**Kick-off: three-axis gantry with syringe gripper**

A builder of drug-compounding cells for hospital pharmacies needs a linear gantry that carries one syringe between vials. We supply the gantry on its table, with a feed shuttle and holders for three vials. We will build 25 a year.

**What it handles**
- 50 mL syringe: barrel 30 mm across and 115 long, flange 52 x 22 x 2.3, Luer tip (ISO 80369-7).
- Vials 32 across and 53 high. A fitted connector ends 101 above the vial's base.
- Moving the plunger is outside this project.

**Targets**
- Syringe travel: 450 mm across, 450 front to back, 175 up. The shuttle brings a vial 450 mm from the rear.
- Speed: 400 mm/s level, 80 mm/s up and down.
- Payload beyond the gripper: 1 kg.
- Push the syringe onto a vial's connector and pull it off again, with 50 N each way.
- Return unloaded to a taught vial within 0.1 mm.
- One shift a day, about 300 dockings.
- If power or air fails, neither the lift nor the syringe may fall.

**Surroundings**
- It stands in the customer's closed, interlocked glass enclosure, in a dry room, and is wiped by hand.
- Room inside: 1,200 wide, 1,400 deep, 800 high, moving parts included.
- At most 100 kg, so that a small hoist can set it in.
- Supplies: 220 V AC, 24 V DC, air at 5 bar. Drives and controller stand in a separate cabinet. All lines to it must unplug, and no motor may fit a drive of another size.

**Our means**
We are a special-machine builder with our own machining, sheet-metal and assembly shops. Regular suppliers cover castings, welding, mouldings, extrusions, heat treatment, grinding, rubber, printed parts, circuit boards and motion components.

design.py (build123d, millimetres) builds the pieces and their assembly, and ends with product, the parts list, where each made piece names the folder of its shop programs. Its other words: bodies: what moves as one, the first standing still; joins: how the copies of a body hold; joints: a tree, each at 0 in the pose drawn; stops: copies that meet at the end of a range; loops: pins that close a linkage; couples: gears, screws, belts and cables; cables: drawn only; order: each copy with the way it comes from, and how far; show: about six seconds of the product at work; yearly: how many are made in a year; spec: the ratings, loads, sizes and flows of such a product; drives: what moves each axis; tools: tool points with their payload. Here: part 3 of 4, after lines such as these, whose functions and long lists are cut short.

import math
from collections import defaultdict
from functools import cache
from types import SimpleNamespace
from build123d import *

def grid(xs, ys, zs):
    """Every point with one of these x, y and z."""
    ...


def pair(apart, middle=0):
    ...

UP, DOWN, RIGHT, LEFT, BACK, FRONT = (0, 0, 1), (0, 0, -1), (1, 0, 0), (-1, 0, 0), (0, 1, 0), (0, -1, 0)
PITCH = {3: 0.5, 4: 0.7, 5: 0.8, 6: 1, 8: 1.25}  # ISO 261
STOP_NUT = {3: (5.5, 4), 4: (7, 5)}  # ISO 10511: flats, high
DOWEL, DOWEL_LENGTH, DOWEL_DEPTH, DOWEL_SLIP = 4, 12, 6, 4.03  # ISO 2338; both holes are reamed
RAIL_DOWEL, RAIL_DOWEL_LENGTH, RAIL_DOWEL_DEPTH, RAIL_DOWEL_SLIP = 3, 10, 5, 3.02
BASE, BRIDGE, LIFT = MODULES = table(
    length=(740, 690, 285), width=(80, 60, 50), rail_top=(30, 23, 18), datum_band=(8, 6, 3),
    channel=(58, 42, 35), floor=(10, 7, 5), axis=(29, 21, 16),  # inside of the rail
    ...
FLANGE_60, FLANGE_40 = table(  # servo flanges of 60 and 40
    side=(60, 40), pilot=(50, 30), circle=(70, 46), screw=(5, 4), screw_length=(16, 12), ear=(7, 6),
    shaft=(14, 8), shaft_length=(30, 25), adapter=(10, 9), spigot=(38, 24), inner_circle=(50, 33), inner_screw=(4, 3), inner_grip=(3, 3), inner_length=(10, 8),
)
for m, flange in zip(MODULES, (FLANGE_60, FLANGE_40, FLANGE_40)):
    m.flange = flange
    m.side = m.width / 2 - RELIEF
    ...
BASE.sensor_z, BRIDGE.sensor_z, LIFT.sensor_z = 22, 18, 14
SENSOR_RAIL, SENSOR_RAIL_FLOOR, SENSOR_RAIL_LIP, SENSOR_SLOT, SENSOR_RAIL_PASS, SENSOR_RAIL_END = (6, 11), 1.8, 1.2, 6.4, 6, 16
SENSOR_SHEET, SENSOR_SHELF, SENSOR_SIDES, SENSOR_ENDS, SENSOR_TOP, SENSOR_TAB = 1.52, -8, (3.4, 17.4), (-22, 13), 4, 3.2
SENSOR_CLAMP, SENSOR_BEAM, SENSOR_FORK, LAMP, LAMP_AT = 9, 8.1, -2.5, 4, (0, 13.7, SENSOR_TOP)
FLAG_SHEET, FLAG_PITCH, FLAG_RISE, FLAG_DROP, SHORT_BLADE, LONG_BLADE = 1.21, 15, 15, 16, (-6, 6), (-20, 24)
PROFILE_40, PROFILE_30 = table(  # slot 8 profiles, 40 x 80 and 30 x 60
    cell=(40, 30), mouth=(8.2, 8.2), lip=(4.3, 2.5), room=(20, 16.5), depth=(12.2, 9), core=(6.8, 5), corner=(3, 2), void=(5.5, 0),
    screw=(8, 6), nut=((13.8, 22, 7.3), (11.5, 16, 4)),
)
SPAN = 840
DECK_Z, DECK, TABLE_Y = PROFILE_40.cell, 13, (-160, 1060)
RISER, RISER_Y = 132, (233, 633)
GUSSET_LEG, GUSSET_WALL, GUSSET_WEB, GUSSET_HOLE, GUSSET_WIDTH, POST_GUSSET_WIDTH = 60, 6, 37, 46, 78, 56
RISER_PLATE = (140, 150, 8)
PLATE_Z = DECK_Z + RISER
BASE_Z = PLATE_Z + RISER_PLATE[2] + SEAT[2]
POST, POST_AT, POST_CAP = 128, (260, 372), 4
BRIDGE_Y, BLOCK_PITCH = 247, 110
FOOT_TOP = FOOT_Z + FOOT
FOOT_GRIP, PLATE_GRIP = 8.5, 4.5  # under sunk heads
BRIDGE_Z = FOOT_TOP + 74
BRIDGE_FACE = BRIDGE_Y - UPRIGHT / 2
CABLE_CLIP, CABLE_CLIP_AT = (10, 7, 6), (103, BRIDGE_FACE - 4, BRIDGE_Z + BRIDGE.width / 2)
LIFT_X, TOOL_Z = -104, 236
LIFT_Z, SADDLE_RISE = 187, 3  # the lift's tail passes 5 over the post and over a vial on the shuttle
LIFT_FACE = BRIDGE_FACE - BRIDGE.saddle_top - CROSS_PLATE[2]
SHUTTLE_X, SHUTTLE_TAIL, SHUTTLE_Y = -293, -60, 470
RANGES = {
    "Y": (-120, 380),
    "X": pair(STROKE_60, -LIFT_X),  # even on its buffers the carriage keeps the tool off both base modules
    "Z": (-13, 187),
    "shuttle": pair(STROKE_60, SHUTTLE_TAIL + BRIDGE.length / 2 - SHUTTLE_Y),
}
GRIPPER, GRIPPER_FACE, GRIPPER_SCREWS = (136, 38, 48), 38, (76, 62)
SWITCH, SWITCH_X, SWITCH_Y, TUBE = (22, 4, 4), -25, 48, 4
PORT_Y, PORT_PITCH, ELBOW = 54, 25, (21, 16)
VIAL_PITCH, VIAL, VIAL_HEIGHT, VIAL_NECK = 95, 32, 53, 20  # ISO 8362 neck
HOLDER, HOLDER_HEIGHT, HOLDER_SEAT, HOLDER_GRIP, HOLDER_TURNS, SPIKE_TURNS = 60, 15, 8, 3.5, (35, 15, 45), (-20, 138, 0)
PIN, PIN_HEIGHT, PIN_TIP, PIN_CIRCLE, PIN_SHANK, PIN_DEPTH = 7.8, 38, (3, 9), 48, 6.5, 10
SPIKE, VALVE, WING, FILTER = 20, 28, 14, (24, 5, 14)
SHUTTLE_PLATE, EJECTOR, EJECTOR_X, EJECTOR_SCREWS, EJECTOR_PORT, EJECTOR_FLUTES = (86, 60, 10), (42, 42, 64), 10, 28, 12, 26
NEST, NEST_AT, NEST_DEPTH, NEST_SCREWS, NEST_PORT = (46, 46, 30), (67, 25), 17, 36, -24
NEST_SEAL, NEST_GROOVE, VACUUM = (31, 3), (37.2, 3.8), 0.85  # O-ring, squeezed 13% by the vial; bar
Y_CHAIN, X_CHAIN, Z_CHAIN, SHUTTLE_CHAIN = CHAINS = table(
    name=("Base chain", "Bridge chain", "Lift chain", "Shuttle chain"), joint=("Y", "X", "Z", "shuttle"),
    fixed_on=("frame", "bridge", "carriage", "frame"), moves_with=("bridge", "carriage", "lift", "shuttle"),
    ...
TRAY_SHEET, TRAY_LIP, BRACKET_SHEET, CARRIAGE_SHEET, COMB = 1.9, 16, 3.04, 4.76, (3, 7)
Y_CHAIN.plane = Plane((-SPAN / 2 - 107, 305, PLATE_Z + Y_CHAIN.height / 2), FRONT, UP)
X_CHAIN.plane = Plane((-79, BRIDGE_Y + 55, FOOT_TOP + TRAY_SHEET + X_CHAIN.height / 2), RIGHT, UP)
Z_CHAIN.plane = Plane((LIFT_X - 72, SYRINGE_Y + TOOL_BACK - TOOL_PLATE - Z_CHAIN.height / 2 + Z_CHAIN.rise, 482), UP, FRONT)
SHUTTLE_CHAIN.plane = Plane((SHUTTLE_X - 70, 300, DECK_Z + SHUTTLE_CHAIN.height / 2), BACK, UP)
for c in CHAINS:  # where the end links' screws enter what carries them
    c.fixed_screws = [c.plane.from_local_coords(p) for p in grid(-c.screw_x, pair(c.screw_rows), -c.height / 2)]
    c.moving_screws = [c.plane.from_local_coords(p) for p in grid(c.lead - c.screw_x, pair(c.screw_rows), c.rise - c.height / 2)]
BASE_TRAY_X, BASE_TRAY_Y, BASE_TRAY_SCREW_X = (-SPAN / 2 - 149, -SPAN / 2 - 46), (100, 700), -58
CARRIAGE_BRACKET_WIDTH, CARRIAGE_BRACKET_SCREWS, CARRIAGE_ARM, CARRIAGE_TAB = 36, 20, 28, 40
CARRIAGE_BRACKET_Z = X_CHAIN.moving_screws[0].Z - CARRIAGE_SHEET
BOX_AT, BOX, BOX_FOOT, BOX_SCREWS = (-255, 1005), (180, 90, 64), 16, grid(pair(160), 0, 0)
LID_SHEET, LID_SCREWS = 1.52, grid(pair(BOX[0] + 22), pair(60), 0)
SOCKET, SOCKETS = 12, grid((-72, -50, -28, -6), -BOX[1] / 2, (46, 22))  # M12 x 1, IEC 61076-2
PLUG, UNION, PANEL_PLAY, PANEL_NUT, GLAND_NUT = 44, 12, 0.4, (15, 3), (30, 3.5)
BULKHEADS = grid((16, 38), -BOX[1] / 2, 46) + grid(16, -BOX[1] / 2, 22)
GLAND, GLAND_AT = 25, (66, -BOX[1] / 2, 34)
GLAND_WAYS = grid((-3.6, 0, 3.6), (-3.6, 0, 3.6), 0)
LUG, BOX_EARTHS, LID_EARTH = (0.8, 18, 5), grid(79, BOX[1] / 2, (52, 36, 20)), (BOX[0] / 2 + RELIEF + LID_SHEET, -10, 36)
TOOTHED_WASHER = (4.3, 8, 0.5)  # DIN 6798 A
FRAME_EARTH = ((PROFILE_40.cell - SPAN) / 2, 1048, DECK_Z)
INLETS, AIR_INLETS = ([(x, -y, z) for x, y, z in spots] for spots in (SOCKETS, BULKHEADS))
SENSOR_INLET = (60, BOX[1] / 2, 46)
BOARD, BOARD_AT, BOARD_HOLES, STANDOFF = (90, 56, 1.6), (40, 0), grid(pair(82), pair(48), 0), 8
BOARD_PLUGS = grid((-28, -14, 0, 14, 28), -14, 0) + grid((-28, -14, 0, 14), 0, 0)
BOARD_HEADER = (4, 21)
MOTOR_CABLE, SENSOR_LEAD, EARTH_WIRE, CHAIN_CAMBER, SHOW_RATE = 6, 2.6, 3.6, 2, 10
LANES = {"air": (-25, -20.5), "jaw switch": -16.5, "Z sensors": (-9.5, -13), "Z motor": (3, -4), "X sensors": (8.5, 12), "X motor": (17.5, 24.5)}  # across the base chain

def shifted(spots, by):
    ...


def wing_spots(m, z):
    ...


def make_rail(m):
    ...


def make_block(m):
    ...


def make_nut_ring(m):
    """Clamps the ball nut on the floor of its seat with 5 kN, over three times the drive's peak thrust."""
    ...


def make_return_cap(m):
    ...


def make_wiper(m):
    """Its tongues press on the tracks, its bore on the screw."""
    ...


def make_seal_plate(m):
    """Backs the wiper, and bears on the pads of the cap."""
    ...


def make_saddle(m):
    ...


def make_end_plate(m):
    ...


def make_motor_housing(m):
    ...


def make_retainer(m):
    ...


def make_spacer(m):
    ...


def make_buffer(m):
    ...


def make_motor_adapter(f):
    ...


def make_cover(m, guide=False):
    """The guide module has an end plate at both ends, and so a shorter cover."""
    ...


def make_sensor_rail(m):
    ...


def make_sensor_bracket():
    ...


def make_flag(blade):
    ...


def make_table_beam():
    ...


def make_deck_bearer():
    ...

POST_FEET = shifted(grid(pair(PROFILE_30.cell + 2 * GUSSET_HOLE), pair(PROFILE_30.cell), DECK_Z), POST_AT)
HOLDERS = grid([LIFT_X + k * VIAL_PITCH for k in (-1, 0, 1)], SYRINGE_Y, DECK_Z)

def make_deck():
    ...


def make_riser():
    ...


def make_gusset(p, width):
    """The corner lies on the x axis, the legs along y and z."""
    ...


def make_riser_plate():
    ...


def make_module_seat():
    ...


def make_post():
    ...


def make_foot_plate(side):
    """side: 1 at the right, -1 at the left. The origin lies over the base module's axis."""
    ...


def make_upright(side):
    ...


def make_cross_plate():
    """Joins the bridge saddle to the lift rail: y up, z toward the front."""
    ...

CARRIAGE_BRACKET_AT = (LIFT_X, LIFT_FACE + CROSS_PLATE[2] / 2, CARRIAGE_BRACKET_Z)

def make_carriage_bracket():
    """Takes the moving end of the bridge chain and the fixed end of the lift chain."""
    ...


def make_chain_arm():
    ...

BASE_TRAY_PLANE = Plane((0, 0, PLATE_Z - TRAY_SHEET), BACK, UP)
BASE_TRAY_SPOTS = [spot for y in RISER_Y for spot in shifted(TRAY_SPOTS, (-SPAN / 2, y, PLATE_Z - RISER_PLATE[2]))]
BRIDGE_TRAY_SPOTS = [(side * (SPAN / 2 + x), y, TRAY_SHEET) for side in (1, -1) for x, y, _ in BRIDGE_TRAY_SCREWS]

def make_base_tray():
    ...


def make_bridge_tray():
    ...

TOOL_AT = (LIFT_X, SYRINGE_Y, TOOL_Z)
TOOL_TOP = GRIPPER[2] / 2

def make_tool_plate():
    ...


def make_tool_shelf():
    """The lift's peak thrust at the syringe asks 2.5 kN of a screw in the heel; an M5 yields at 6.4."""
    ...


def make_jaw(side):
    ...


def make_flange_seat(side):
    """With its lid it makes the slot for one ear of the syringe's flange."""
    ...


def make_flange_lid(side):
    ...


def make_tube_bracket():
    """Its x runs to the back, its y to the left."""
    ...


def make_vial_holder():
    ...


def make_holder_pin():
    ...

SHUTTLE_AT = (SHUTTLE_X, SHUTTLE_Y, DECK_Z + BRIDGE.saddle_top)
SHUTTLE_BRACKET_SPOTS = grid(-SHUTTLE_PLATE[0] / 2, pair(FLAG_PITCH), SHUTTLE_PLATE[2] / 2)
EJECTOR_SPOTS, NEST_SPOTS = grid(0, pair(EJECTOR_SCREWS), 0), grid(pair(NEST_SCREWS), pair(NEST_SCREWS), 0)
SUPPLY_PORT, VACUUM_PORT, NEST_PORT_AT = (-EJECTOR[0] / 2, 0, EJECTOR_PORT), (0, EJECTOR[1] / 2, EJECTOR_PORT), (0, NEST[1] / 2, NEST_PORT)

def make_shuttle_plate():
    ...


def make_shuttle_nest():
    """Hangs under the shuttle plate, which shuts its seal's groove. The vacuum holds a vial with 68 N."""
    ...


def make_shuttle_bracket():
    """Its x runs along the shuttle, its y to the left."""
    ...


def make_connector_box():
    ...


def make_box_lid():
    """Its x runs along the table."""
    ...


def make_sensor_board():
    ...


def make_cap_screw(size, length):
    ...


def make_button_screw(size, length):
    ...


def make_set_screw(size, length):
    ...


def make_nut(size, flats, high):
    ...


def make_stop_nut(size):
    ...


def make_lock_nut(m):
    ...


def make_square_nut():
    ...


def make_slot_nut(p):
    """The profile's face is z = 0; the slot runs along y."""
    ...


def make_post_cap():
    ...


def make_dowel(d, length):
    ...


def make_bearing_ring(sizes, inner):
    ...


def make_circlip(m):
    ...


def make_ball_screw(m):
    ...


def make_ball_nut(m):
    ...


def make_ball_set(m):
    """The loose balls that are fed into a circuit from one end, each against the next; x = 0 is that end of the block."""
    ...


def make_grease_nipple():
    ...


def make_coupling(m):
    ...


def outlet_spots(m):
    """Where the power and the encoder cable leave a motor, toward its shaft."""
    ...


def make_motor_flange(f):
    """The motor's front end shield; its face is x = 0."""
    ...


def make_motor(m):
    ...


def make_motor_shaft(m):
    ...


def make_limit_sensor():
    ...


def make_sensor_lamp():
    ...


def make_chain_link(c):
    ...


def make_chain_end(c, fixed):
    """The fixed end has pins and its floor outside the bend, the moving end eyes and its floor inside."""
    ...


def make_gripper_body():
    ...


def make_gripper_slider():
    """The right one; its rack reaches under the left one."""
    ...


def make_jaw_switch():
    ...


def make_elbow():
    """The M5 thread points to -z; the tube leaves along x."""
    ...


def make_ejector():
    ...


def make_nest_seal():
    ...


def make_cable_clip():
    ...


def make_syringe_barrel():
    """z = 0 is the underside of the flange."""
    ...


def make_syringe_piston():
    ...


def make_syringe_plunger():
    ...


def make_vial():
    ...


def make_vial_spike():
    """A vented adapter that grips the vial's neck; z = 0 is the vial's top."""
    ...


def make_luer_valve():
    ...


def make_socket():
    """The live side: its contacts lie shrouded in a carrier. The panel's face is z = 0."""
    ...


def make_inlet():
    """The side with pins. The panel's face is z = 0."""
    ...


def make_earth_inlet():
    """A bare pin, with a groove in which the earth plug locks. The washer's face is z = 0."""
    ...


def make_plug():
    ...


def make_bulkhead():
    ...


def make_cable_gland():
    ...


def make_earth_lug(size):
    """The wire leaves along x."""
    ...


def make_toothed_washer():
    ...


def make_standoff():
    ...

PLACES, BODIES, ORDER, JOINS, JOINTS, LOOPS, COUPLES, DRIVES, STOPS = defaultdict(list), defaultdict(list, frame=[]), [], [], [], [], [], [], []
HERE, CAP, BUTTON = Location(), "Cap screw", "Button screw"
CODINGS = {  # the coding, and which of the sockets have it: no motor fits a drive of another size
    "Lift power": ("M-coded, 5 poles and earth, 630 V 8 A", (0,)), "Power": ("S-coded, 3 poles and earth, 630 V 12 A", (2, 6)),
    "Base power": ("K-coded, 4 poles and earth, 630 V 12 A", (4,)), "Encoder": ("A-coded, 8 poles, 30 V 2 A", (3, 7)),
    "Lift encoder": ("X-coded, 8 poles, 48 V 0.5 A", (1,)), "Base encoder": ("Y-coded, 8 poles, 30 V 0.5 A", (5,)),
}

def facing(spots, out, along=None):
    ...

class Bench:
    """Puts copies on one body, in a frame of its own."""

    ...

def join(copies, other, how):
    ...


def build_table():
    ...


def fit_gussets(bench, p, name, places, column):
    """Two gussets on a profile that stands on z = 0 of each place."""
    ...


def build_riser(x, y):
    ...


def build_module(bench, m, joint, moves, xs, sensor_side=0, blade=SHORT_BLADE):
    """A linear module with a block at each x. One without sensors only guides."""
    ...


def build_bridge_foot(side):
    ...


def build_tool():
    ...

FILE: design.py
def build_shuttle_fixture():
    """Gives the elbows of the air supply, of the ejector's vacuum port and of the nest."""
    bench = Bench("shuttle", Pos(SHUTTLE_AT))
    thick = SHUTTLE_PLATE[2]
    fixture = bench.aside("shuttle fixture", UP, 50)
    ejector, nest = fixture.at(Pos(EJECTOR_X, 0, thick)), fixture.at(Pos(NEST_AT))
    nest.put("Shuttle nest")
    nest.put("Nest seal", Pos(0, 0, NEST_SEAL[1] / 2 - NEST_GROOVE[1]))
    fixture.put("Shuttle plate")
    nest.screws(CAP, 4, 20, shifted(NEST_SPOTS, (0, 0, thick)))
    ejector.put("Ejector")
    ejector.screws(CAP, 5, 12, shifted(EJECTOR_SPOTS, (0, 0, -PLATE_GRIP)), DOWN)
    elbows = [on.at(facing([port], out, along)[0]) for on, port, out, along in ((ejector, SUPPLY_PORT, LEFT, UP), (ejector, VACUUM_PORT, BACK, RIGHT), (nest, NEST_PORT_AT, BACK, UP))]
    for elbow in elbows:
        elbow.put("Elbow", travel=20)
    fixture.put("Shuttle bracket", Rot(Z=90), LEFT)
    fixture.screws(BUTTON, 3, 8, shifted(SHUTTLE_BRACKET_SPOTS, (-TRAY_SHEET, 0, 0)), LEFT)
    bench.screws(CAP, 5, 16, grid(pair(BRIDGE.wing_rows), pair(BRIDGE.wing_pitch), thick))
    return elbows


def build_post():
    post = Bench("frame", Pos(*POST_AT, DECK_Z) * Rot(Z=90)).aside("post", UP, 40)
    column = post.put("Post")
    fit_gussets(post, PROFILE_30, "Post gusset", [Rot(Z=turn) for turn in (0, 180)], GUSSET_LEG)
    join(post.put("Post cap", Pos(0, 0, POST)), column, "press")
    Bench("frame").screws(CAP, 6, 18, shifted(POST_FEET, (0, 0, GUSSET_WALL)))


def build_holder(k):
    bench = Bench("frame", Pos(HOLDERS[k]))
    holder = bench.at(Rot(Z=HOLDER_TURNS[k])).aside(f"holder {k + 1}", UP, 40)
    base = holder.put("Vial holder")
    join(holder.put("Holder pin", [Rot(Z=90 * n) * Pos(PIN_CIRCLE / 2, 0, HOLDER_HEIGHT) for n in range(4)]), base, "press")
    bench.screws(BUTTON, 5, 16, [(0, 0, HOLDER_GRIP)])


def load_vial(bench):
    for name, z in (("Vial", 0), ("Vial spike", VIAL_HEIGHT), ("Luer valve", VIAL_HEIGHT + SPIKE)):
        bench.put(name, Pos(0, 0, z))


def fit_lug(bench, size, spot, out, along):
    lug = bench.at(facing([spot], out, along)[0])
    lug.put(f"Earth lug M{size}", travel=10)
    return lug


def fit_earth_stud(bench, spot, out, sheet, along):
    """A stud for one of the gantry's own wires, with its lug."""
    washer = TOOTHED_WASHER[2]
    bench.put("Toothed washer", facing([spot], out), out, 10)
    lug = fit_lug(bench, 4, Vector(spot) + Vector(out) * washer, out, along)
    bolt_through(bench, [spot], out, washer + LUG[0], sheet)
    return lug


def build_box():
    bench = Bench("frame", Pos(*BOX_AT, DECK_Z))
    bench.put("Connector box")
    bench.screws(BUTTON, 4, 12, shifted(BOX_SCREWS, (0, 0, BRACKET_SHEET)))
    bench.put("Toothed washer", facing(BOX_EARTHS[:1], BACK), BACK, 10)
    bench.put("Earth inlet", facing(shifted(BOX_EARTHS[:1], (0, TOOTHED_WASHER[2], 0)), BACK), BACK, 30)
    bench.put("Stop nut M4", facing(shifted(BOX_EARTHS[:1], (0, -BRACKET_SHEET, 0)), FRONT), FRONT, 10)
    lugs = [fit_earth_stud(bench, spot, BACK, BRACKET_SHEET, RIGHT) for spot in BOX_EARTHS[1:]]
    for kind, (_, numbers) in CODINGS.items():
        bench.put(f"{kind} socket", facing([SOCKETS[k] for k in numbers], FRONT), FRONT, 30)
        bench.put(f"{kind} inlet", facing([INLETS[k] for k in numbers], BACK), BACK, 30)
    bench.put("Sensor inlet", facing([SENSOR_INLET], BACK), BACK, 30)
    bench.put("Bulkhead", facing(BULKHEADS, FRONT), FRONT, 30)
    bench.put("Bulkhead", facing(AIR_INLETS, BACK), BACK, 30)
    bench.put("Panel nut", facing(shifted([*INLETS, *AIR_INLETS, SENSOR_INLET], (0, -BRACKET_SHEET, 0)), FRONT), FRONT, 15)
    bench.put("Cable gland", facing([GLAND_AT], FRONT, RIGHT), FRONT, 20)
    for name, spots in (("Panel nut", SOCKETS + BULKHEADS), ("Gland nut", [GLAND_AT])):
        bench.put(name, facing(shifted(spots, (0, BRACKET_SHEET, 0)), BACK), BACK, 15)
    board = bench.at(Pos(*BOARD_AT, BRACKET_SHEET + STANDOFF))
    board.put("Standoff", facing(shifted(BOARD_HOLES, (0, 0, -STANDOFF)), UP), travel=70)
    board.put("Sensor board", travel=70)
    board.screws(BUTTON, 3, 6, shifted(BOARD_HOLES, (0, 0, BOARD[2])))
    lid = bench.aside("lid", UP, 70)
    lid.put("Box lid", Rot(Z=90))
    lugs.append(fit_earth_stud(lid, LID_EARTH, RIGHT, LID_SHEET, BACK))
    bench.screws(BUTTON, 4, 10, shifted(LID_SCREWS, (0, 0, LID_SHEET)))
    for kind, (_, numbers) in CODINGS.items():
        bench.put(f"{kind} plug", facing([SOCKETS[k] for k in numbers], FRONT), FRONT, PLUG + 10)
    frame.put("Earth nut", facing([FRAME_EARTH], UP, RIGHT), BACK)
    lugs.append(fit_lug(frame, 8, FRAME_EARTH, UP, RIGHT))
    frame.screws(BUTTON, 8, 12, shifted([FRAME_EARTH], (0, 0, LUG[0])))
    return bench, board, lugs


def bolt_through(bench, spots, out, over, under, size=4):
    """Button screws with stop nuts, through what lies over and under the spots."""
    length = next(length for length in (8, 10, 12, 16) if length > over + under + STOP_NUT[size][1] + PITCH[size])
    bench.screws(BUTTON, size, length, shifted(spots, Vector(out) * over), out, beyond=35)
    bench.put(f"Stop nut M{size}", facing(shifted(spots, Vector(out) * -under), -Vector(out)), -Vector(out), 10)


@cache
def chain_headings(k, travel):
    """How far each link of a chain has turned from the fixed run, in degrees, when its joint has moved by travel."""
    c = CHAINS[k]
    total, sag, goal = c.links * c.pitch, math.radians(c.sag), c.lead + c.sense * travel
    radius = c.rise / 2
    start = (total + goal - math.pi * radius) / 2
    sag *= min(1, 1 + (goal - c.lead) / 2 / (total - start))  # a longer upper run drops no further: the links' stops carry it
    for _ in range(30):
        end = start + (math.pi - sag) * radius
        turn = [min(max((s - start) / radius, 0), math.pi - sag) + sag * max((s - end) / (total - end), 0) for s in (c.pitch * (n + 0.5) / 6 for n in range(6 * c.links))]
        headings = [sum(turn[6 * n:6 * n + 6]) / 6 for n in range(c.links)]
        higher = c.rise - c.pitch * sum(map(math.sin, headings))
        radius += higher / 2
        start += (goal - c.pitch * sum(map(math.cos, headings)) - math.pi * higher / 2) / 2
    return [math.degrees(heading) for heading in headings]


def chain_bends(k, travel):
    headings = chain_headings(k, travel)
    return [after - before for before, after in zip([0, *headings], headings)]


def build_chain(k):
    """Each link is a body on a hinge, and the last one is pinned to the moving end. Keeps the benches of all links in c.benches."""
    c = CHAINS[k]
    bench = Bench(c.fixed_on, Location(c.plane) * Pos(-c.pitch, 0, 0))
    links, copies = [bench], bench.lay(f"{c.name} fixed end")
    for n, bend in enumerate(chain_bends(k, 0), 1):
        bench = bench.at(Pos(c.pitch, 0, 0) * Rot(Y=-bend), f"{c.joint} link {n}")
        copies += bench.lay(f"{c.name} link")
        JOINTS.append({"name": bench.body, "type": "hinge", "on": links[-1].body, "moves": bench.body, "at": bench.point((0, 0, 0)), "axis": bench.way(FRONT), "range": [-bend - CHAIN_CAMBER * (n > 1), c.most - bend], "limp": True})
        links.append(bench)
    end = Bench(c.moves_with, Location(c.plane) * Pos(c.lead, 0, c.rise) * Rot(Y=180))
    LOOPS.append({"between": [bench.body, end.body], "at": end.point((0, 0, 0)), "axis": end.way(FRONT)})
    ORDER.extend({"put": [copy], "in_place": "opened"} for copy in copies + end.lay(f"{c.name} moving end"))  # the eyes snap over the pins, and the closed chain is laid in whole
    c.benches = links + [end]


frame, bridge, carriage, lift, shuttle = map(Bench, ("frame", "bridge", "carriage", "lift", "shuttle"))
build_table()
build_post()
for holder_number in range(len(HOLDERS)):
    build_holder(holder_number)
for riser_x, riser_y, _ in grid(pair(SPAN), RISER_Y, 0):
    build_riser(riser_x, riser_y)
frame.put("Base tray", Location(BASE_TRAY_PLANE), LEFT, 40)
bolt_through(frame, BASE_TRAY_SPOTS, UP, RISER_PLATE[2], TRAY_SHEET)
shuttle_module = build_module(frame.at(Pos(SHUTTLE_X, SHUTTLE_TAIL, DECK_Z) * Rot(Z=90)), BRIDGE, "shuttle", "shuttle", [SHUTTLE_Y - SHUTTLE_TAIL], 1)
supply_elbow, vacuum_elbow, nest_elbow = build_shuttle_fixture()
base_blocks = pair(BLOCK_PITCH, BRIDGE_Y - BASE.end)
y_module = build_module(frame.at(Pos(-SPAN / 2, BASE.end, BASE_Z) * Rot(Z=90)), BASE, "Y", "bridge", base_blocks, -1)
build_module(frame.at(Pos(SPAN / 2, BASE.end, BASE_Z) * Rot(Z=90)), BASE, "Y", "bridge", base_blocks)
build_bridge_foot(-1)
build_bridge_foot(1)
bridge.put("Bridge tray", Pos(0, BRIDGE_Y, FOOT_TOP), BACK, 100)
bridge.screws(BUTTON, 4, 8, shifted(BRIDGE_TRAY_SPOTS, (0, BRIDGE_Y, FOOT_TOP)))
x_module = build_module(bridge.at(Location(Plane((BRIDGE.length / 2, BRIDGE_FACE, BRIDGE_Z), LEFT, FRONT))), BRIDGE, "X", "carriage", [BRIDGE.length / 2 - LIFT_X], -1, LONG_BLADE)
# The driven base rail is the reference. The guide rail's seats are tightened last, once the bridge has been run from end to end and has drawn it parallel
join(bridge.put("Cable clip", Pos(CABLE_CLIP_AT), travel=20), x_module.rail, "glue")
cross = carriage.at(Location(Plane((LIFT_X, BRIDGE_FACE - BRIDGE.saddle_top, BRIDGE_Z), RIGHT, FRONT)))
cross.put("Cross plate")
cross.screws(CAP, BRIDGE.foot_screw, 12, wing_spots(BRIDGE, PLATE_GRIP))
carriage.put("Carriage bracket", Pos(CARRIAGE_BRACKET_AT))
carriage.screws(BUTTON, 4, 12, shifted(grid(pair(CARRIAGE_BRACKET_SCREWS), 0, CARRIAGE_SHEET), CARRIAGE_BRACKET_AT))
z_module = build_module(carriage.at(Location(Plane((LIFT_X, LIFT_FACE, LIFT_Z), UP, FRONT))), LIFT, "Z", "lift", [TOOL_Z + SADDLE_RISE - LIFT_Z], 1)
for holder_at, spike_turn in zip(HOLDERS, SPIKE_TURNS):
    load_vial(frame.at(Pos(holder_at) * Pos(0, 0, HOLDER_HEIGHT - HOLDER_SEAT) * Rot(Z=spike_turn)))
load_vial(shuttle.at(Pos(SHUTTLE_AT) * Pos(*NEST_AT, -NEST_DEPTH) * Rot(Z=180)))
gripper_elbows = build_tool()

build_chain(0)
bolt_through(frame, Y_CHAIN.fixed_screws, UP, Y_CHAIN.bar[1], TRAY_SHEET)
bridge.screws(BUTTON, 4, 10, shifted(Y_CHAIN.moving_screws, (0, 0, Y_CHAIN.bar[1])))
build_chain(1)
bolt_through(bridge, X_CHAIN.fixed_screws, UP, X_CHAIN.bar[1], TRAY_SHEET)
bolt_through(carriage, X_CHAIN.moving_screws, UP, X_CHAIN.bar[1], CARRIAGE_SHEET)
build_chain(2)
bolt_through(carriage, Z_CHAIN.fixed_screws, BACK, CARRIAGE_SHEET, Z_CHAIN.bar[1])
lift.screws(BUTTON, 4, 10, shifted(Z_CHAIN.moving_screws, (0, -Z_CHAIN.bar[1], 0)), FRONT)
build_chain(3)
frame.screws(BUTTON, 3, 10, shifted(SHUTTLE_CHAIN.fixed_screws, (0, 0, SHUTTLE_CHAIN.bar[1])))
bolt_through(shuttle, SHUTTLE_CHAIN.moving_screws, UP, SHUTTLE_CHAIN.bar[1], TRAY_SHEET, SHUTTLE_CHAIN.screw)
box, board, earth_lugs = build_box()


# ================================================================ cables and tubes, each from the connector box outward
def by(bench, spot, way):
    return [[bench.body, bench.point(spot), bench.way(Vector(way).normalized())]]


def through_chain(c, lane):
    first, *links, last = c.benches
    return by(first, (0, lane, 0), RIGHT) + [by(link, (c.pitch / 2, lane, 0), RIGHT)[0] for link in links] + by(last, (c.pitch, lane, 0), RIGHT)


def to_bridge(lane):
    x = Y_CHAIN.plane.origin.X + lane
    return by(frame, (x, BASE_TRAY_Y[1] + 20, PLATE_Z + 5), FRONT) + by(frame, (x, RISER_Y[0] + 190, PLATE_Z + 5), FRONT) + through_chain(Y_CHAIN, lane)


def to_carriage(lane):
    across, (x, _, z) = -10 - lane, Y_CHAIN.plane.origin + Vector(lane, 0, Y_CHAIN.rise)
    y = X_CHAIN.plane.origin.Y + across
    return to_bridge(lane) + by(bridge, (x, BRIDGE_FACE, z), BACK) + by(bridge, (x + y - BRIDGE_FACE, y, z - 4), RIGHT) + through_chain(X_CHAIN, across)


def to_lift(lane):
    across = -21 - lane
    x, y, z = Z_CHAIN.plane.origin + Vector(-across, 0, -Z_CHAIN.pitch)
    return to_carriage(lane) + by(carriage, (x + 20, y + 57 + across, z), (-0.5, 0, -1)) + by(carriage, (x, y + 22, z - 25), FRONT) + through_chain(Z_CHAIN, across)


def over_upright(lane):
    """From the base chain up behind the left upright and over its slope."""
    x = Y_CHAIN.plane.origin.X + lane
    return to_bridge(lane) + by(bridge, (x + 20, BRIDGE_Y + 20, FOOT_TOP + 62), (0.7, 0.7, 0.6)) + by(bridge, (-384 - lane, BRIDGE_Y + 5, FOOT_TOP + 121), (0.2, -1, 0))


def from_socket(k):
    return by(box, Vector(SOCKETS[k]) + Vector(FRONT) * PLUG, FRONT)


def from_bulkhead(k):
    return by(box, Vector(BULKHEADS[k]) + Vector(FRONT) * (UNION - 4), FRONT)


def from_board(k):
    x, y, _ = BOARD_PLUGS[k]
    place = Vector(GLAND_AT) + Vector(GLAND_WAYS[k][0], 0, GLAND_WAYS[k][1])
    return by(board, (x, y, BOARD[2]), UP) + by(board, (x, y, BOARD[2] + 12), UP) + by(box, place + Vector(0, 10, 0), FRONT) + by(box, place - Vector(0, 28, 0), FRONT)


def inside_box():
    """Screened leads and tubes from each inlet of the rear wall to the outlet opposite, and to the board's header."""
    def across(spot, depth, arch=0):
        x, y, z = spot
        return by(box, (x, y - depth, z), FRONT) + by(box, (x, 0, z + arch), FRONT) + by(box, (x, depth - y, z), FRONT)

    header = by(box, Vector(SENSOR_INLET) + Vector(FRONT) * 10, FRONT) + by(board, (*BOARD_HEADER, BOARD[2] + 10), DOWN) + by(board, (*BOARD_HEADER, BOARD[2]), DOWN)
    return [across(spot, 10) for spot in INLETS] + [header], [across(spot, 14, arch) for spot, arch in zip(AIR_INLETS, (0, 0, 14))]


def earth_wires():
    to_lid, to_table, on_lid, on_table = earth_lugs
    crimp, end, behind = (LUG[1], 0, LUG[2] / 2), BOX[0] / 2, BOX[1] / 2 + 7
    return [
        by(to_lid, crimp, RIGHT) + by(box, (end + 20, 34, LID_EARTH[2]), FRONT) + by(on_lid, crimp, LEFT),
        by(to_table, crimp, RIGHT) + by(box, (end + 20, behind, 11), DOWN) + by(box, (end, behind, 2), LEFT) + by(box, (-end - 10, behind, 2), LEFT) + by(on_table, crimp, LEFT),
    ]


def into_motor(module, m, k):
    spot = Vector(outlet_spots(m)[k])
    return by(module.motor, (m.flange.ear + 4, spot.Y, spot.Z + 3), RIGHT) + by(module.motor, spot, RIGHT)


def into_sensor(module, k):
    return by(module.sensors[k], (SENSOR_ENDS[0], sum(SENSOR_SIDES) / 2, (SENSOR_SHELF + SENSOR_FORK) / 2), RIGHT)


def under_sensor(module, k, lane=0):
    """Past a sensor between its bracket and the mounting face, and round into its plug."""
    post, z = module.sensors[k], SENSOR_SHELF - 3.7
    return by(post, (SENSOR_ENDS[1] + 10, lane - 3.8, z), LEFT) + by(post, (SENSOR_ENDS[0], lane - 3.8, z), LEFT) + by(post, (SENSOR_ENDS[0] - 18, 6, z + 3), (0, 1, 0.3)) + into_sensor(module, k)


def into_elbow(elbow):
    return by(elbow, (ELBOW[1] + 4, 0, ELBOW[0]), LEFT) + by(elbow, (ELBOW[1] - 6, 0, ELBOW[0]), LEFT)


def lift_motor_loop(k):
    """The slack of the lift motor's cables hangs at the right of the module."""
    near = carriage.at(Pos(LIFT_X + 7 * k, LIFT_FACE, LIFT_Z + LIFT.length))
    stations = [((-30 - 14 * k, 85, -22), FRONT), ((4, 52, -22 + 6 * k), (1, -0.5, -0.2)), ((32, 6, -66), FRONT), ((36, -14, -30), UP), ((22, 12, 45), (-0.4, 0.1, 1))]
    return [by(near, spot, way)[0] for spot, way in stations]


def harness():
    tool, sensor_y = lift.at(Pos(TOOL_AT)), CABLE_CLIP_AT[1]
    beside_base, beside_shuttle = -SPAN / 2 + BASE.width / 2 + 3, SHUTTLE_X - BRIDGE.side - SENSOR_RAIL[0] + 3.8
    behind_shuttle = SHUTTLE_TAIL + BRIDGE.length + 200
    motors = []
    for k in (0, 1):  # power, encoder
        motors += [
            from_socket(k) + to_carriage(LANES["Z motor"][k]) + lift_motor_loop(k) + into_motor(z_module, LIFT, k),
            from_socket(2 + k) + over_upright(LANES["X motor"][k]) + into_motor(x_module, BRIDGE, k),
            from_socket(4 + k) + by(y_module.motor, (-25 - 8 * k, -105, -60), (-0.3, 0.4, 1)) + by(y_module.motor, (-35 - 8 * k, -45, 40), (0.2, 1, 0.2)) + into_motor(y_module, BASE, k),
            from_socket(6 + k) + by(shuttle_module.motor, (15, 12 * k - 62, 15), LEFT) + by(shuttle_module.motor, (12 * k - 26, -28, 27), BACK) + into_motor(shuttle_module, BRIDGE, k),
        ]
    down_base = [by(frame, (beside_base + 14 * k, BASE.end + BASE.length + 10, BASE_Z + 5 + 8 * k), FRONT) for k in (0, 1)]
    down_shuttle = [by(frame, (SHUTTLE_X, behind_shuttle + 30 + 4 * k, DECK_Z + 2.3), LEFT) + by(frame, (beside_shuttle - 3.5 * k, behind_shuttle, DECK_Z + 2.3), FRONT) for k in range(3)]
    on_bridge = CABLE_CLIP_AT[2] + CABLE_CLIP[2] / 2
    beside_lift = LIFT_X - LIFT.side - SENSOR_RAIL[0]
    leads = [
        from_board(0) + down_base[0] + by(y_module.sensors[0], (-70, -2.5, -17), RIGHT) + into_sensor(y_module, 0),
        from_board(1) + down_base[1] + into_sensor(y_module, 1),
        from_board(2) + down_shuttle[0] + under_sensor(shuttle_module, 0),
        from_board(3) + down_shuttle[1] + under_sensor(shuttle_module, 1, 3),
        from_board(4) + over_upright(LANES["X sensors"][0]) + by(bridge, (-380, sensor_y - 10, on_bridge + 12), (1, -0.5, -0.5)) + by(bridge, (-350, sensor_y - 9, on_bridge + 3), RIGHT) + into_sensor(x_module, 1),
        from_board(5) + over_upright(LANES["X sensors"][1]) + by(bridge, (-382, sensor_y - 7, on_bridge + 10), (1, -0.3, -0.5)) + by(bridge, (-340, sensor_y, on_bridge), RIGHT) + by(bridge, (200, sensor_y, on_bridge), RIGHT) + into_sensor(x_module, 0),
        from_board(6) + to_carriage(LANES["Z sensors"][0]) + by(carriage, (beside_lift - 14, BRIDGE_Y + 20, CARRIAGE_BRACKET_Z + 12), FRONT) + by(carriage, (beside_lift - 10, LIFT_FACE + 4, CARRIAGE_BRACKET_Z - 20), FRONT) + into_sensor(z_module, 1),
        from_board(7) + to_carriage(LANES["Z sensors"][1]) + by(carriage, (beside_lift - 17, BRIDGE_Y + 20, CARRIAGE_BRACKET_Z + 12), FRONT) + by(carriage, (beside_lift - 1, LIFT_FACE - 2.3, CARRIAGE_BRACKET_Z - 30), DOWN) + under_sensor(z_module, 0),
        from_board(8) + to_lift(LANES["jaw switch"]) + by(tool, (-82, SWITCH_Y + 22, 2 - TOOL_TOP), FRONT) + by(tool, (-GRIPPER[0] / 2 - 1, SWITCH_Y, 2 - TOOL_TOP), RIGHT) + by(tool, (SWITCH_X - SWITCH[0] / 2, SWITCH_Y, 2 - TOOL_TOP), RIGHT),
    ]
    tubes = [from_bulkhead(k) + to_lift(LANES["air"][k]) + by(tool, (-50, 95, -48 + 6 * k), (1, -0.6, -0.4)) + by(tool, (35, 66 + 8 * k, -63 + 8 * k), RIGHT) + into_elbow(gripper_elbows[k]) for k in (0, 1)]
    turn = SHUTTLE_CHAIN.plane.origin.Y - SHUTTLE_CHAIN.pitch - 10
    tubes.append(from_bulkhead(2) + down_shuttle[2] + by(frame, (beside_shuttle - 7, turn, DECK_Z + 2.3), FRONT) + by(frame, (beside_shuttle - 22, turn - 15, DECK_Z + 6), LEFT)
                 + through_chain(SHUTTLE_CHAIN, 0) + by(shuttle, Vector(SHUTTLE_AT) + Vector(-58, -42, 62), UP) + by(shuttle, Vector(SHUTTLE_AT) + Vector(-40, -20, 80), (0.5, 1, 0)) + into_elbow(supply_elbow))
    tubes.append(by(vacuum_elbow, (ELBOW[1] - 6, 0, ELBOW[0]), RIGHT) + by(vacuum_elbow, (ELBOW[1] + 4, 0, ELBOW[0]), RIGHT) + into_elbow(nest_elbow))
    wires, air = inside_box()
    kinds = ((motors + wires, MOTOR_CABLE, "black rubber"), (leads, SENSOR_LEAD, "dark grey plastic"), (tubes + air, TUBE, "#e4e8ee plastic"), (earth_wires(), EARTH_WIRE, "#9fc02a plastic"))
    return [{"d": d, "finish": finish, "through": way} for ways, d, finish in kinds for way in ways]


def show(moves):
    steps, pose = [], dict.fromkeys([*RANGES, "grip"], 0)
    for goal, seconds in moves:
        start, count = dict(pose), round(seconds * SHOW_RATE)
        for n in range(1, count + 1):
            eased = (1 - math.cos(math.pi * n / count)) / 2
            move = {joint: round(start[joint] + (value - start[joint]) * eased, 2) for joint, value in goal.items()}
            pose.update(move)
            for k, c in enumerate(CHAINS):
                if c.joint in goal:
                    turns = zip(chain_bends(k, pose[c.joint])[:-1], chain_bends(k, 0))
                    move.update({f"{c.joint} link {link}": round(now - drawn, 4) for link, (now, drawn) in enumerate(turns, 1)})
            steps.append({"move": move, "seconds": round(seconds / count, 4), "steady": True})
    return steps


def copies(name, piece):
    return [place * piece for place in PLACES[name]]


if __name__ == "__main__":
    assembly = Compound(children=[
        *copies("Deck", make_deck()),  # Deck
        *copies("Deck bearer", make_deck_bearer()),  # Deck bearer
        *copies("Table beam", make_table_beam()),  # Table beam
        *copies("Post", make_post()),  # Post
        *copies("Slot nut M6", make_slot_nut(PROFILE_30)),  # Slot nut M6
        *copies("Post gusset", make_gusset(PROFILE_30, POST_GUSSET_WIDTH)),  # Post gusset
        *copies("Post cap", make_post_cap()),  # Post cap
        *copies("Vial holder", make_vial_holder()),  # Vial holder
        *copies("Holder pin", make_holder_pin()),  # Holder pin
        *copies("Slot nut M8", make_slot_nut(PROFILE_40)),  # Slot nut M8
        *copies("Riser", make_riser()),  # Riser
        *copies("Riser gusset", make_gusset(PROFILE_40, GUSSET_WIDTH)),  # Riser gusset
        *copies("Riser plate", make_riser_plate()),  # Riser plate
        *copies("Module seat", make_module_seat()),  # Module seat
        *copies("Base tray", make_base_tray()),  # Base tray
        *copies("Stop nut M4", make_stop_nut(4)),  # Stop nut M4
        *copies("Rail 60", make_rail(BRIDGE)),  # Rail 60
        *copies("Block 60", make_block(BRIDGE)),  # Block 60
        *copies("Ball set 60", make_ball_set(BRIDGE)),  # Ball set 60
        *copies("Ball screw 60", make_ball_screw(BRIDGE)),  # Ball screw 60
        *copies("Ball nut 60", make_ball_nut(BRIDGE)),  # Ball nut 60
        *copies("Nut ring 60", make_nut_ring(BRIDGE)),  # Nut ring 60
        *copies("Return cap 60", make_return_cap(BRIDGE)),  # Return cap 60
        *copies("Wiper 60", make_wiper(BRIDGE)),  # Wiper 60
        *copies("Seal plate 60", make_seal_plate(BRIDGE)),  # Seal plate 60
        *copies("Grease nipple", make_grease_nipple()),  # Grease nipple
        *copies("End plate 60", make_end_plate(BRIDGE)),  # End plate 60
        *copies("Bearing 696 outer ring", make_bearing_ring(BRIDGE.tail, inner=False)),  # Bearing 696 outer ring
        *copies("Bearing 696 inner ring", make_bearing_ring(BRIDGE.tail, inner=True)),  # Bearing 696 inner ring
        *copies("Buffer 60", make_buffer(BRIDGE)),  # Buffer 60
        *copies("Motor housing 60", make_motor_housing(BRIDGE)),  # Motor housing 60
        *copies("Bearing 708 outer ring", make_bearing_ring(BRIDGE.fixed, inner=False)),  # Bearing 708 outer ring
        *copies("Bearing 708 inner ring", make_bearing_ring(BRIDGE.fixed, inner=True)),  # Bearing 708 inner ring
        *copies("Retainer 60", make_retainer(BRIDGE)),  # Retainer 60
        *copies("Spacer 60", make_spacer(BRIDGE)),  # Spacer 60
        *copies("Locknut M8", make_lock_nut(BRIDGE)),  # Locknut M8
        *copies("Coupling 60", make_coupling(BRIDGE)),  # Coupling 60
        *copies("Motor adapter 40", make_motor_adapter(FLANGE_40)),  # Motor adapter 40
        *copies("Motor 100 W", make_motor(BRIDGE)),  # Motor 100 W
        *copies("Motor shaft 100 W", make_motor_shaft(BRIDGE)),  # Motor shaft 100 W
        *copies("Motor flange 100 W", make_motor_flange(BRIDGE.flange)),  # Motor flange 100 W
        *copies("Circlip 6", make_circlip(BRIDGE)),  # Circlip 6
        *copies("Limit sensor", make_limit_sensor()),  # Limit sensor
        *copies("Sensor rail 60", make_sensor_rail(BRIDGE)),  # Sensor rail 60
        *copies("Square nut M3", make_square_nut()),  # Square nut M3
        *copies("Sensor bracket", make_sensor_bracket()),  # Sensor bracket
        *copies("Sensor lamp", make_sensor_lamp()),  # Sensor lamp
        *copies("Nut M3", make_nut(3, 5.5, 2.4)),  # Nut M3
        *copies("Saddle 60", make_saddle(BRIDGE)),  # Saddle 60
        *copies("Short flag", make_flag(SHORT_BLADE)),  # Short flag
        *copies("Cover 60", make_cover(BRIDGE)),  # Cover 60
        *copies("Shuttle plate", make_shuttle_plate()),  # Shuttle plate
        *copies("Shuttle nest", make_shuttle_nest()),  # Shuttle nest
        *copies("Nest seal", make_nest_seal()),  # Nest seal
        *copies("Ejector", make_ejector()),  # Ejector
        *copies("Elbow", make_elbow()),  # Elbow
        *copies("Shuttle bracket", make_shuttle_bracket()),  # Shuttle bracket
        *copies("Rail 80", make_rail(BASE)),  # Rail 80
        *copies("Block 80", make_block(BASE)),  # Block 80
        *copies("Ball set 80", make_ball_set(BASE)),  # Ball set 80
        *copies("Return cap 80", make_return_cap(BASE)),  # Return cap 80
        *copies("Wiper 80", make_wiper(BASE)),  # Wiper 80
        *copies("Seal plate 80", make_seal_plate(BASE)),  # Seal plate 80
        *copies("Ball screw 80", make_ball_screw(BASE)),  # Ball screw 80
        *copies("Ball nut 80", make_ball_nut(BASE)),  # Ball nut 80
        *copies("Nut ring 80", make_nut_ring(BASE)),  # Nut ring 80
        *copies("End plate 80", make_end_plate(BASE)),  # End plate 80
        *copies("Bearing 698 outer ring", make_bearing_ring(BASE.tail, inner=False)),  # Bearing 698 outer ring
        *copies("Bearing 698 inner ring", make_bearing_ring(BASE.tail, inner=True)),  # Bearing 698 inner ring
        *copies("Buffer 80", make_buffer(BASE)),  # Buffer 80
        *copies("Motor housing 80", make_motor_housing(BASE)),  # Motor housing 80
        *copies("Bearing 7000 outer ring", make_bearing_ring(BASE.fixed, inner=False)),  # Bearing 7000 outer ring
        *copies("Bearing 7000 inner ring", make_bearing_ring(BASE.fixed, inner=True)),  # Bearing 7000 inner ring
        *copies("Retainer 80", make_retainer(BASE)),  # Retainer 80
        *copies("Spacer 80", make_spacer(BASE)),  # Spacer 80
        *copies("Locknut M10", make_lock_nut(BASE)),  # Locknut M10
        *copies("Coupling 80", make_coupling(BASE)),  # Coupling 80
        *copies("Motor adapter 60", make_motor_adapter(FLANGE_60)),  # Motor adapter 60
        *copies("Motor 200 W", make_motor(BASE)),  # Motor 200 W
        *copies("Motor shaft 200 W", make_motor_shaft(BASE)),  # Motor shaft 200 W
        *copies("Motor flange 200 W", make_motor_flange(BASE.flange)),  # Motor flange 200 W
        *copies("Circlip 8", make_circlip(BASE)),  # Circlip 8
        *copies("Sensor rail 80", make_sensor_rail(BASE)),  # Sensor rail 80
        *copies("Saddle 80", make_saddle(BASE)),  # Saddle 80
        *copies("Dowel", make_dowel(DOWEL, DOWEL_LENGTH)),  # Dowel
        *copies("Rail dowel", make_dowel(RAIL_DOWEL, RAIL_DOWEL_LENGTH)),  # Rail dowel
        *copies("Cover 80", make_cover(BASE)),  # Cover 80
        *copies("Guide cover", make_cover(BASE, guide=True)),  # Guide cover
        *copies("Left foot plate", make_foot_plate(-1)),  # Left foot plate
        *copies("Left upright", make_upright(-1)),  # Left upright
        *copies("Chain arm", make_chain_arm()),  # Chain arm
        *copies("Right foot plate", make_foot_plate(1)),  # Right foot plate
        *copies("Right upright", make_upright(1)),  # Right upright
        *copies("Bridge tray", make_bridge_tray()),  # Bridge tray
        *copies("Long flag", make_flag(LONG_BLADE)),  # Long flag
        *copies("Cable clip", make_cable_clip()),  # Cable clip
        *copies("Cross plate", make_cross_plate()),  # Cross plate
        *copies("Carriage bracket", make_carriage_bracket()),  # Carriage bracket
        *copies("Rail 50", make_rail(LIFT)),  # Rail 50
        *copies("Block 50", make_block(LIFT)),  # Block 50
        *copies("Ball set 50", make_ball_set(LIFT)),  # Ball set 50
        *copies("Ball screw 50", make_ball_screw(LIFT)),  # Ball screw 50
        *copies("Ball nut 50", make_ball_nut(LIFT)),  # Ball nut 50
        *copies("Nut ring 50", make_nut_ring(LIFT)),  # Nut ring 50
        *copies("Return cap 50", make_return_cap(LIFT)),  # Return cap 50
        *copies("Wiper 50", make_wiper(LIFT)),  # Wiper 50
        *copies("Seal plate 50", make_seal_plate(LIFT)),  # Seal plate 50
        *copies("End plate 50", make_end_plate(LIFT)),  # End plate 50
        *copies("Bearing 695 outer ring", make_bearing_ring(LIFT.tail, inner=False)),  # Bearing 695 outer ring
        *copies("Bearing 695 inner ring", make_bearing_ring(LIFT.tail, inner=True)),  # Bearing 695 inner ring
        *copies("Buffer 50", make_buffer(LIFT)),  # Buffer 50
        *copies("Motor housing 50", make_motor_housing(LIFT)),  # Motor housing 50
        *copies("Bearing 706 outer ring", make_bearing_ring(LIFT.fixed, inner=False)),  # Bearing 706 outer ring
        *copies("Bearing 706 inner ring", make_bearing_ring(LIFT.fixed, inner=True)),  # Bearing 706 inner ring
        *copies("Retainer 50", make_retainer(LIFT)),  # Retainer 50
        *copies("Spacer 50", make_spacer(LIFT)),  # Spacer 50
        *copies("Locknut M6", make_lock_nut(LIFT)),  # Locknut M6
        *copies("Coupling 50", make_coupling(LIFT)),  # Coupling 50
        *copies("Motor 50 W", make_motor(LIFT)),  # Motor 50 W
        *copies("Motor shaft 50 W", make_motor_shaft(LIFT)),  # Motor shaft 50 W
        *copies("Motor flange 50 W", make_motor_flange(LIFT.flange)),  # Motor flange 50 W
        *copies("Circlip 5", make_circlip(LIFT)),  # Circlip 5
        *copies("Sensor rail 50", make_sensor_rail(LIFT)),  # Sensor rail 50
        *copies("Saddle 50", make_saddle(LIFT)),  # Saddle 50
        *copies("Cover 50", make_cover(LIFT)),  # Cover 50
        *copies("Vial", make_vial()),  # Vial
        *copies("Vial spike", make_vial_spike()),  # Vial spike
        *copies("Luer valve", make_luer_valve()),  # Luer valve
        *copies("Tool plate", make_tool_plate()),  # Tool plate
        *copies("Gripper body", make_gripper_body()),  # Gripper body
        *copies("Gripper slider", make_gripper_slider()),  # Gripper slider
        *copies("Jaw switch", make_jaw_switch()),  # Jaw switch
        *copies("Tube bracket", make_tube_bracket()),  # Tube bracket
        *copies("Tool shelf", make_tool_shelf()),  # Tool shelf
        *copies("Right jaw", make_jaw(1)),  # Right jaw
        *copies("Right flange seat", make_flange_seat(1)),  # Right flange seat
        *copies("Left jaw", make_jaw(-1)),  # Left jaw
        *copies("Left flange seat", make_flange_seat(-1)),  # Left flange seat
        *copies("Syringe barrel", make_syringe_barrel()),  # Syringe barrel
        *copies("Syringe piston", make_syringe_piston()),  # Syringe piston
        *copies("Syringe plunger", make_syringe_plunger()),  # Syringe plunger
        *copies("Right flange lid", make_flange_lid(1)),  # Right flange lid
        *copies("Left flange lid", make_flange_lid(-1)),  # Left flange lid
        *copies("Base chain fixed end", make_chain_end(Y_CHAIN, fixed=True)),  # Base chain fixed end
        *copies("Base chain link", make_chain_link(Y_CHAIN)),  # Base chain link
        *copies("Base chain moving end", make_chain_end(Y_CHAIN, fixed=False)),  # Base chain moving end
        *copies("Bridge chain fixed end", make_chain_end(X_CHAIN, fixed=True)),  # Bridge chain fixed end
        *copies("Bridge chain link", make_chain_link(X_CHAIN)),  # Bridge chain link
        *copies("Bridge chain moving end", make_chain_end(X_CHAIN, fixed=False)),  # Bridge chain moving end
        *copies("Lift chain fixed end", make_chain_end(Z_CHAIN, fixed=True)),  # Lift chain fixed end
        *copies("Lift chain link", make_chain_link(Z_CHAIN)),  # Lift chain link
        *copies("Lift chain moving end", make_chain_end(Z_CHAIN, fixed=False)),  # Lift chain moving end
        *copies("Shuttle chain fixed end", make_chain_end(SHUTTLE_CHAIN, fixed=True)),  # Shuttle chain fixed end
        *copies("Shuttle chain link", make_chain_link(SHUTTLE_CHAIN)),  # Shuttle chain link
        *copies("Shuttle chain moving end", make_chain_end(SHUTTLE_CHAIN, fixed=False)),  # Shuttle chain moving end
        *copies("Stop nut M3", make_stop_nut(3)),  # Stop nut M3
        *copies("Connector box", make_connector_box()),  # Connector box
        *copies("Lift power socket", make_socket()),  # Lift power socket
        *copies("Power socket", make_socket()),  # Power socket
        *copies("Base power socket", make_socket()),  # Base power socket
        *copies("Encoder socket", make_socket()),  # Encoder socket
        *copies("Lift encoder socket", make_socket()),  # Lift encoder socket
        *copies("Base encoder socket", make_socket()),  # Base encoder socket
        *copies("Bulkhead", make_bulkhead()),  # Bulkhead
        *copies("Cable gland", make_cable_gland()),  # Cable gland
        *copies("Panel nut", make_nut(SOCKET, *PANEL_NUT)),  # Panel nut
        *copies("Gland nut", make_nut(GLAND, *GLAND_NUT)),  # Gland nut
        *copies("Earth lug M4", make_earth_lug(4)),  # Earth lug M4
        *copies("Lift power inlet", make_inlet()),  # Lift power inlet
        *copies("Power inlet", make_inlet()),  # Power inlet
        *copies("Base power inlet", make_inlet()),  # Base power inlet
        *copies("Encoder inlet", make_inlet()),  # Encoder inlet
        *copies("Lift encoder inlet", make_inlet()),  # Lift encoder inlet
        *copies("Base encoder inlet", make_inlet()),  # Base encoder inlet
        *copies("Sensor inlet", make_inlet()),  # Sensor inlet
        *copies("Earth inlet", make_earth_inlet()),  # Earth inlet
        *copies("Toothed washer", make_toothed_washer()),  # Toothed washer
        *copies("Standoff", make_standoff()),  # Standoff
        *copies("Sensor board", make_sensor_board()),  # Sensor board
        *copies("Box lid", make_box_lid()),  # Box lid
        *copies("Lift power plug", make_plug()),  # Lift power plug
        *copies("Power plug", make_plug()),  # Power plug
        *copies("Base power plug", make_plug()),  # Base power plug
        *copies("Encoder plug", make_plug()),  # Encoder plug
        *copies("Lift encoder plug", make_plug()),  # Lift encoder plug
        *copies("Base encoder plug", make_plug()),  # Base encoder plug
        *copies("Earth nut", make_slot_nut(PROFILE_40)),  # Earth nut
        *copies("Earth lug M8", make_earth_lug(8)),  # Earth lug M8
        *copies("Button screw M3x5", make_button_screw(3, 5)),  # Button screw M3x5
        *copies("Button screw M3x6", make_button_screw(3, 6)),  # Button screw M3x6
        *copies("Button screw M3x8", make_button_screw(3, 8)),  # Button screw M3x8
        *copies("Button screw M3x10", make_button_screw(3, 10)),  # Button screw M3x10
        *copies("Button screw M3x12", make_button_screw(3, 12)),  # Button screw M3x12
        *copies("Button screw M3x16", make_button_screw(3, 16)),  # Button screw M3x16
        *copies("Button screw M4x8", make_button_screw(4, 8)),  # Button screw M4x8
        *copies("Button screw M4x10", make_button_screw(4, 10)),  # Button screw M4x10
        *copies("Button screw M4x12", make_button_screw(4, 12)),  # Button screw M4x12
        *copies("Button screw M4x16", make_button_screw(4, 16)),  # Button screw M4x16
        *copies("Button screw M5x10", make_button_screw(5, 10)),  # Button screw M5x10
        *copies("Button screw M5x12", make_button_screw(5, 12)),  # Button screw M5x12
        *copies("Button screw M5x16", make_button_screw(5, 16)),  # Button screw M5x16
        *copies("Button screw M6x12", make_button_screw(6, 12)),  # Button screw M6x12
        *copies("Button screw M6x16", make_button_screw(6, 16)),  # Button screw M6x16
        *copies("Button screw M8x12", make_button_screw(8, 12)),  # Button screw M8x12
        *copies("Button screw M8x14", make_button_screw(8, 14)),  # Button screw M8x14
        *copies("Button screw M8x16", make_button_screw(8, 16)),  # Button screw M8x16
        *copies("Cap screw M3x8", make_cap_screw(3, 8)),  # Cap screw M3x8
        *copies("Cap screw M3x12", make_cap_screw(3, 12)),  # Cap screw M3x12
        *copies("Cap screw M3x20", make_cap_screw(3, 20)),  # Cap screw M3x20
        *copies("Cap screw M3x25", make_cap_screw(3, 25)),  # Cap screw M3x25
        *copies("Cap screw M4x10", make_cap_screw(4, 10)),  # Cap screw M4x10
        *copies("Cap screw M4x12", make_cap_screw(4, 12)),  # Cap screw M4x12
        *copies("Cap screw M4x16", make_cap_screw(4, 16)),  # Cap screw M4x16
        *copies("Cap screw M4x20", make_cap_screw(4, 20)),  # Cap screw M4x20
        *copies("Cap screw M4x22", make_cap_screw(4, 22)),  # Cap screw M4x22
        *copies("Cap screw M4x30", make_cap_screw(4, 30)),  # Cap screw M4x30
        *copies("Cap screw M5x12", make_cap_screw(5, 12)),  # Cap screw M5x12
        *copies("Cap screw M5x16", make_cap_screw(5, 16)),  # Cap screw M5x16
        *copies("Cap screw M5x20", make_cap_screw(5, 20)),  # Cap screw M5x20
        *copies("Cap screw M6x14", make_cap_screw(6, 14)),  # Cap screw M6x14
        *copies("Cap screw M6x18", make_cap_screw(6, 18)),  # Cap screw M6x18
        *copies("Cap screw M6x20", make_cap_screw(6, 20)),  # Cap screw M6x20
        *copies("Cap screw M6x25", make_cap_screw(6, 25)),  # Cap screw M6x25
        *copies("Cap screw M6x80", make_cap_screw(6, 80)),  # Cap screw M6x80
        *copies("Set screw M3x8", make_set_screw(3, 8)),  # Set screw M3x8
        *copies("Set screw M4x8", make_set_screw(4, 8)),  # Set screw M4x8
        *copies("Set screw M5x12", make_set_screw(5, 12)),  # Set screw M5x12
    ])


def made(name, material, finish):
    return {name: {"folder": name.lower().replace(" ", "_"), "material": material, "finish": finish}}


def bought(name, what, finish="stainless steel", **more):
    return {name: {"bought": what, "finish": finish, **more}}


def threads(spots, out, size, depth, male=False, pitch=None):
    return [{"male": male, "d": size, "pitch": pitch or PITCH[size], "from": list(spot), "to": list(Vector(spot) - Vector(out) * depth)} for spot in spots]
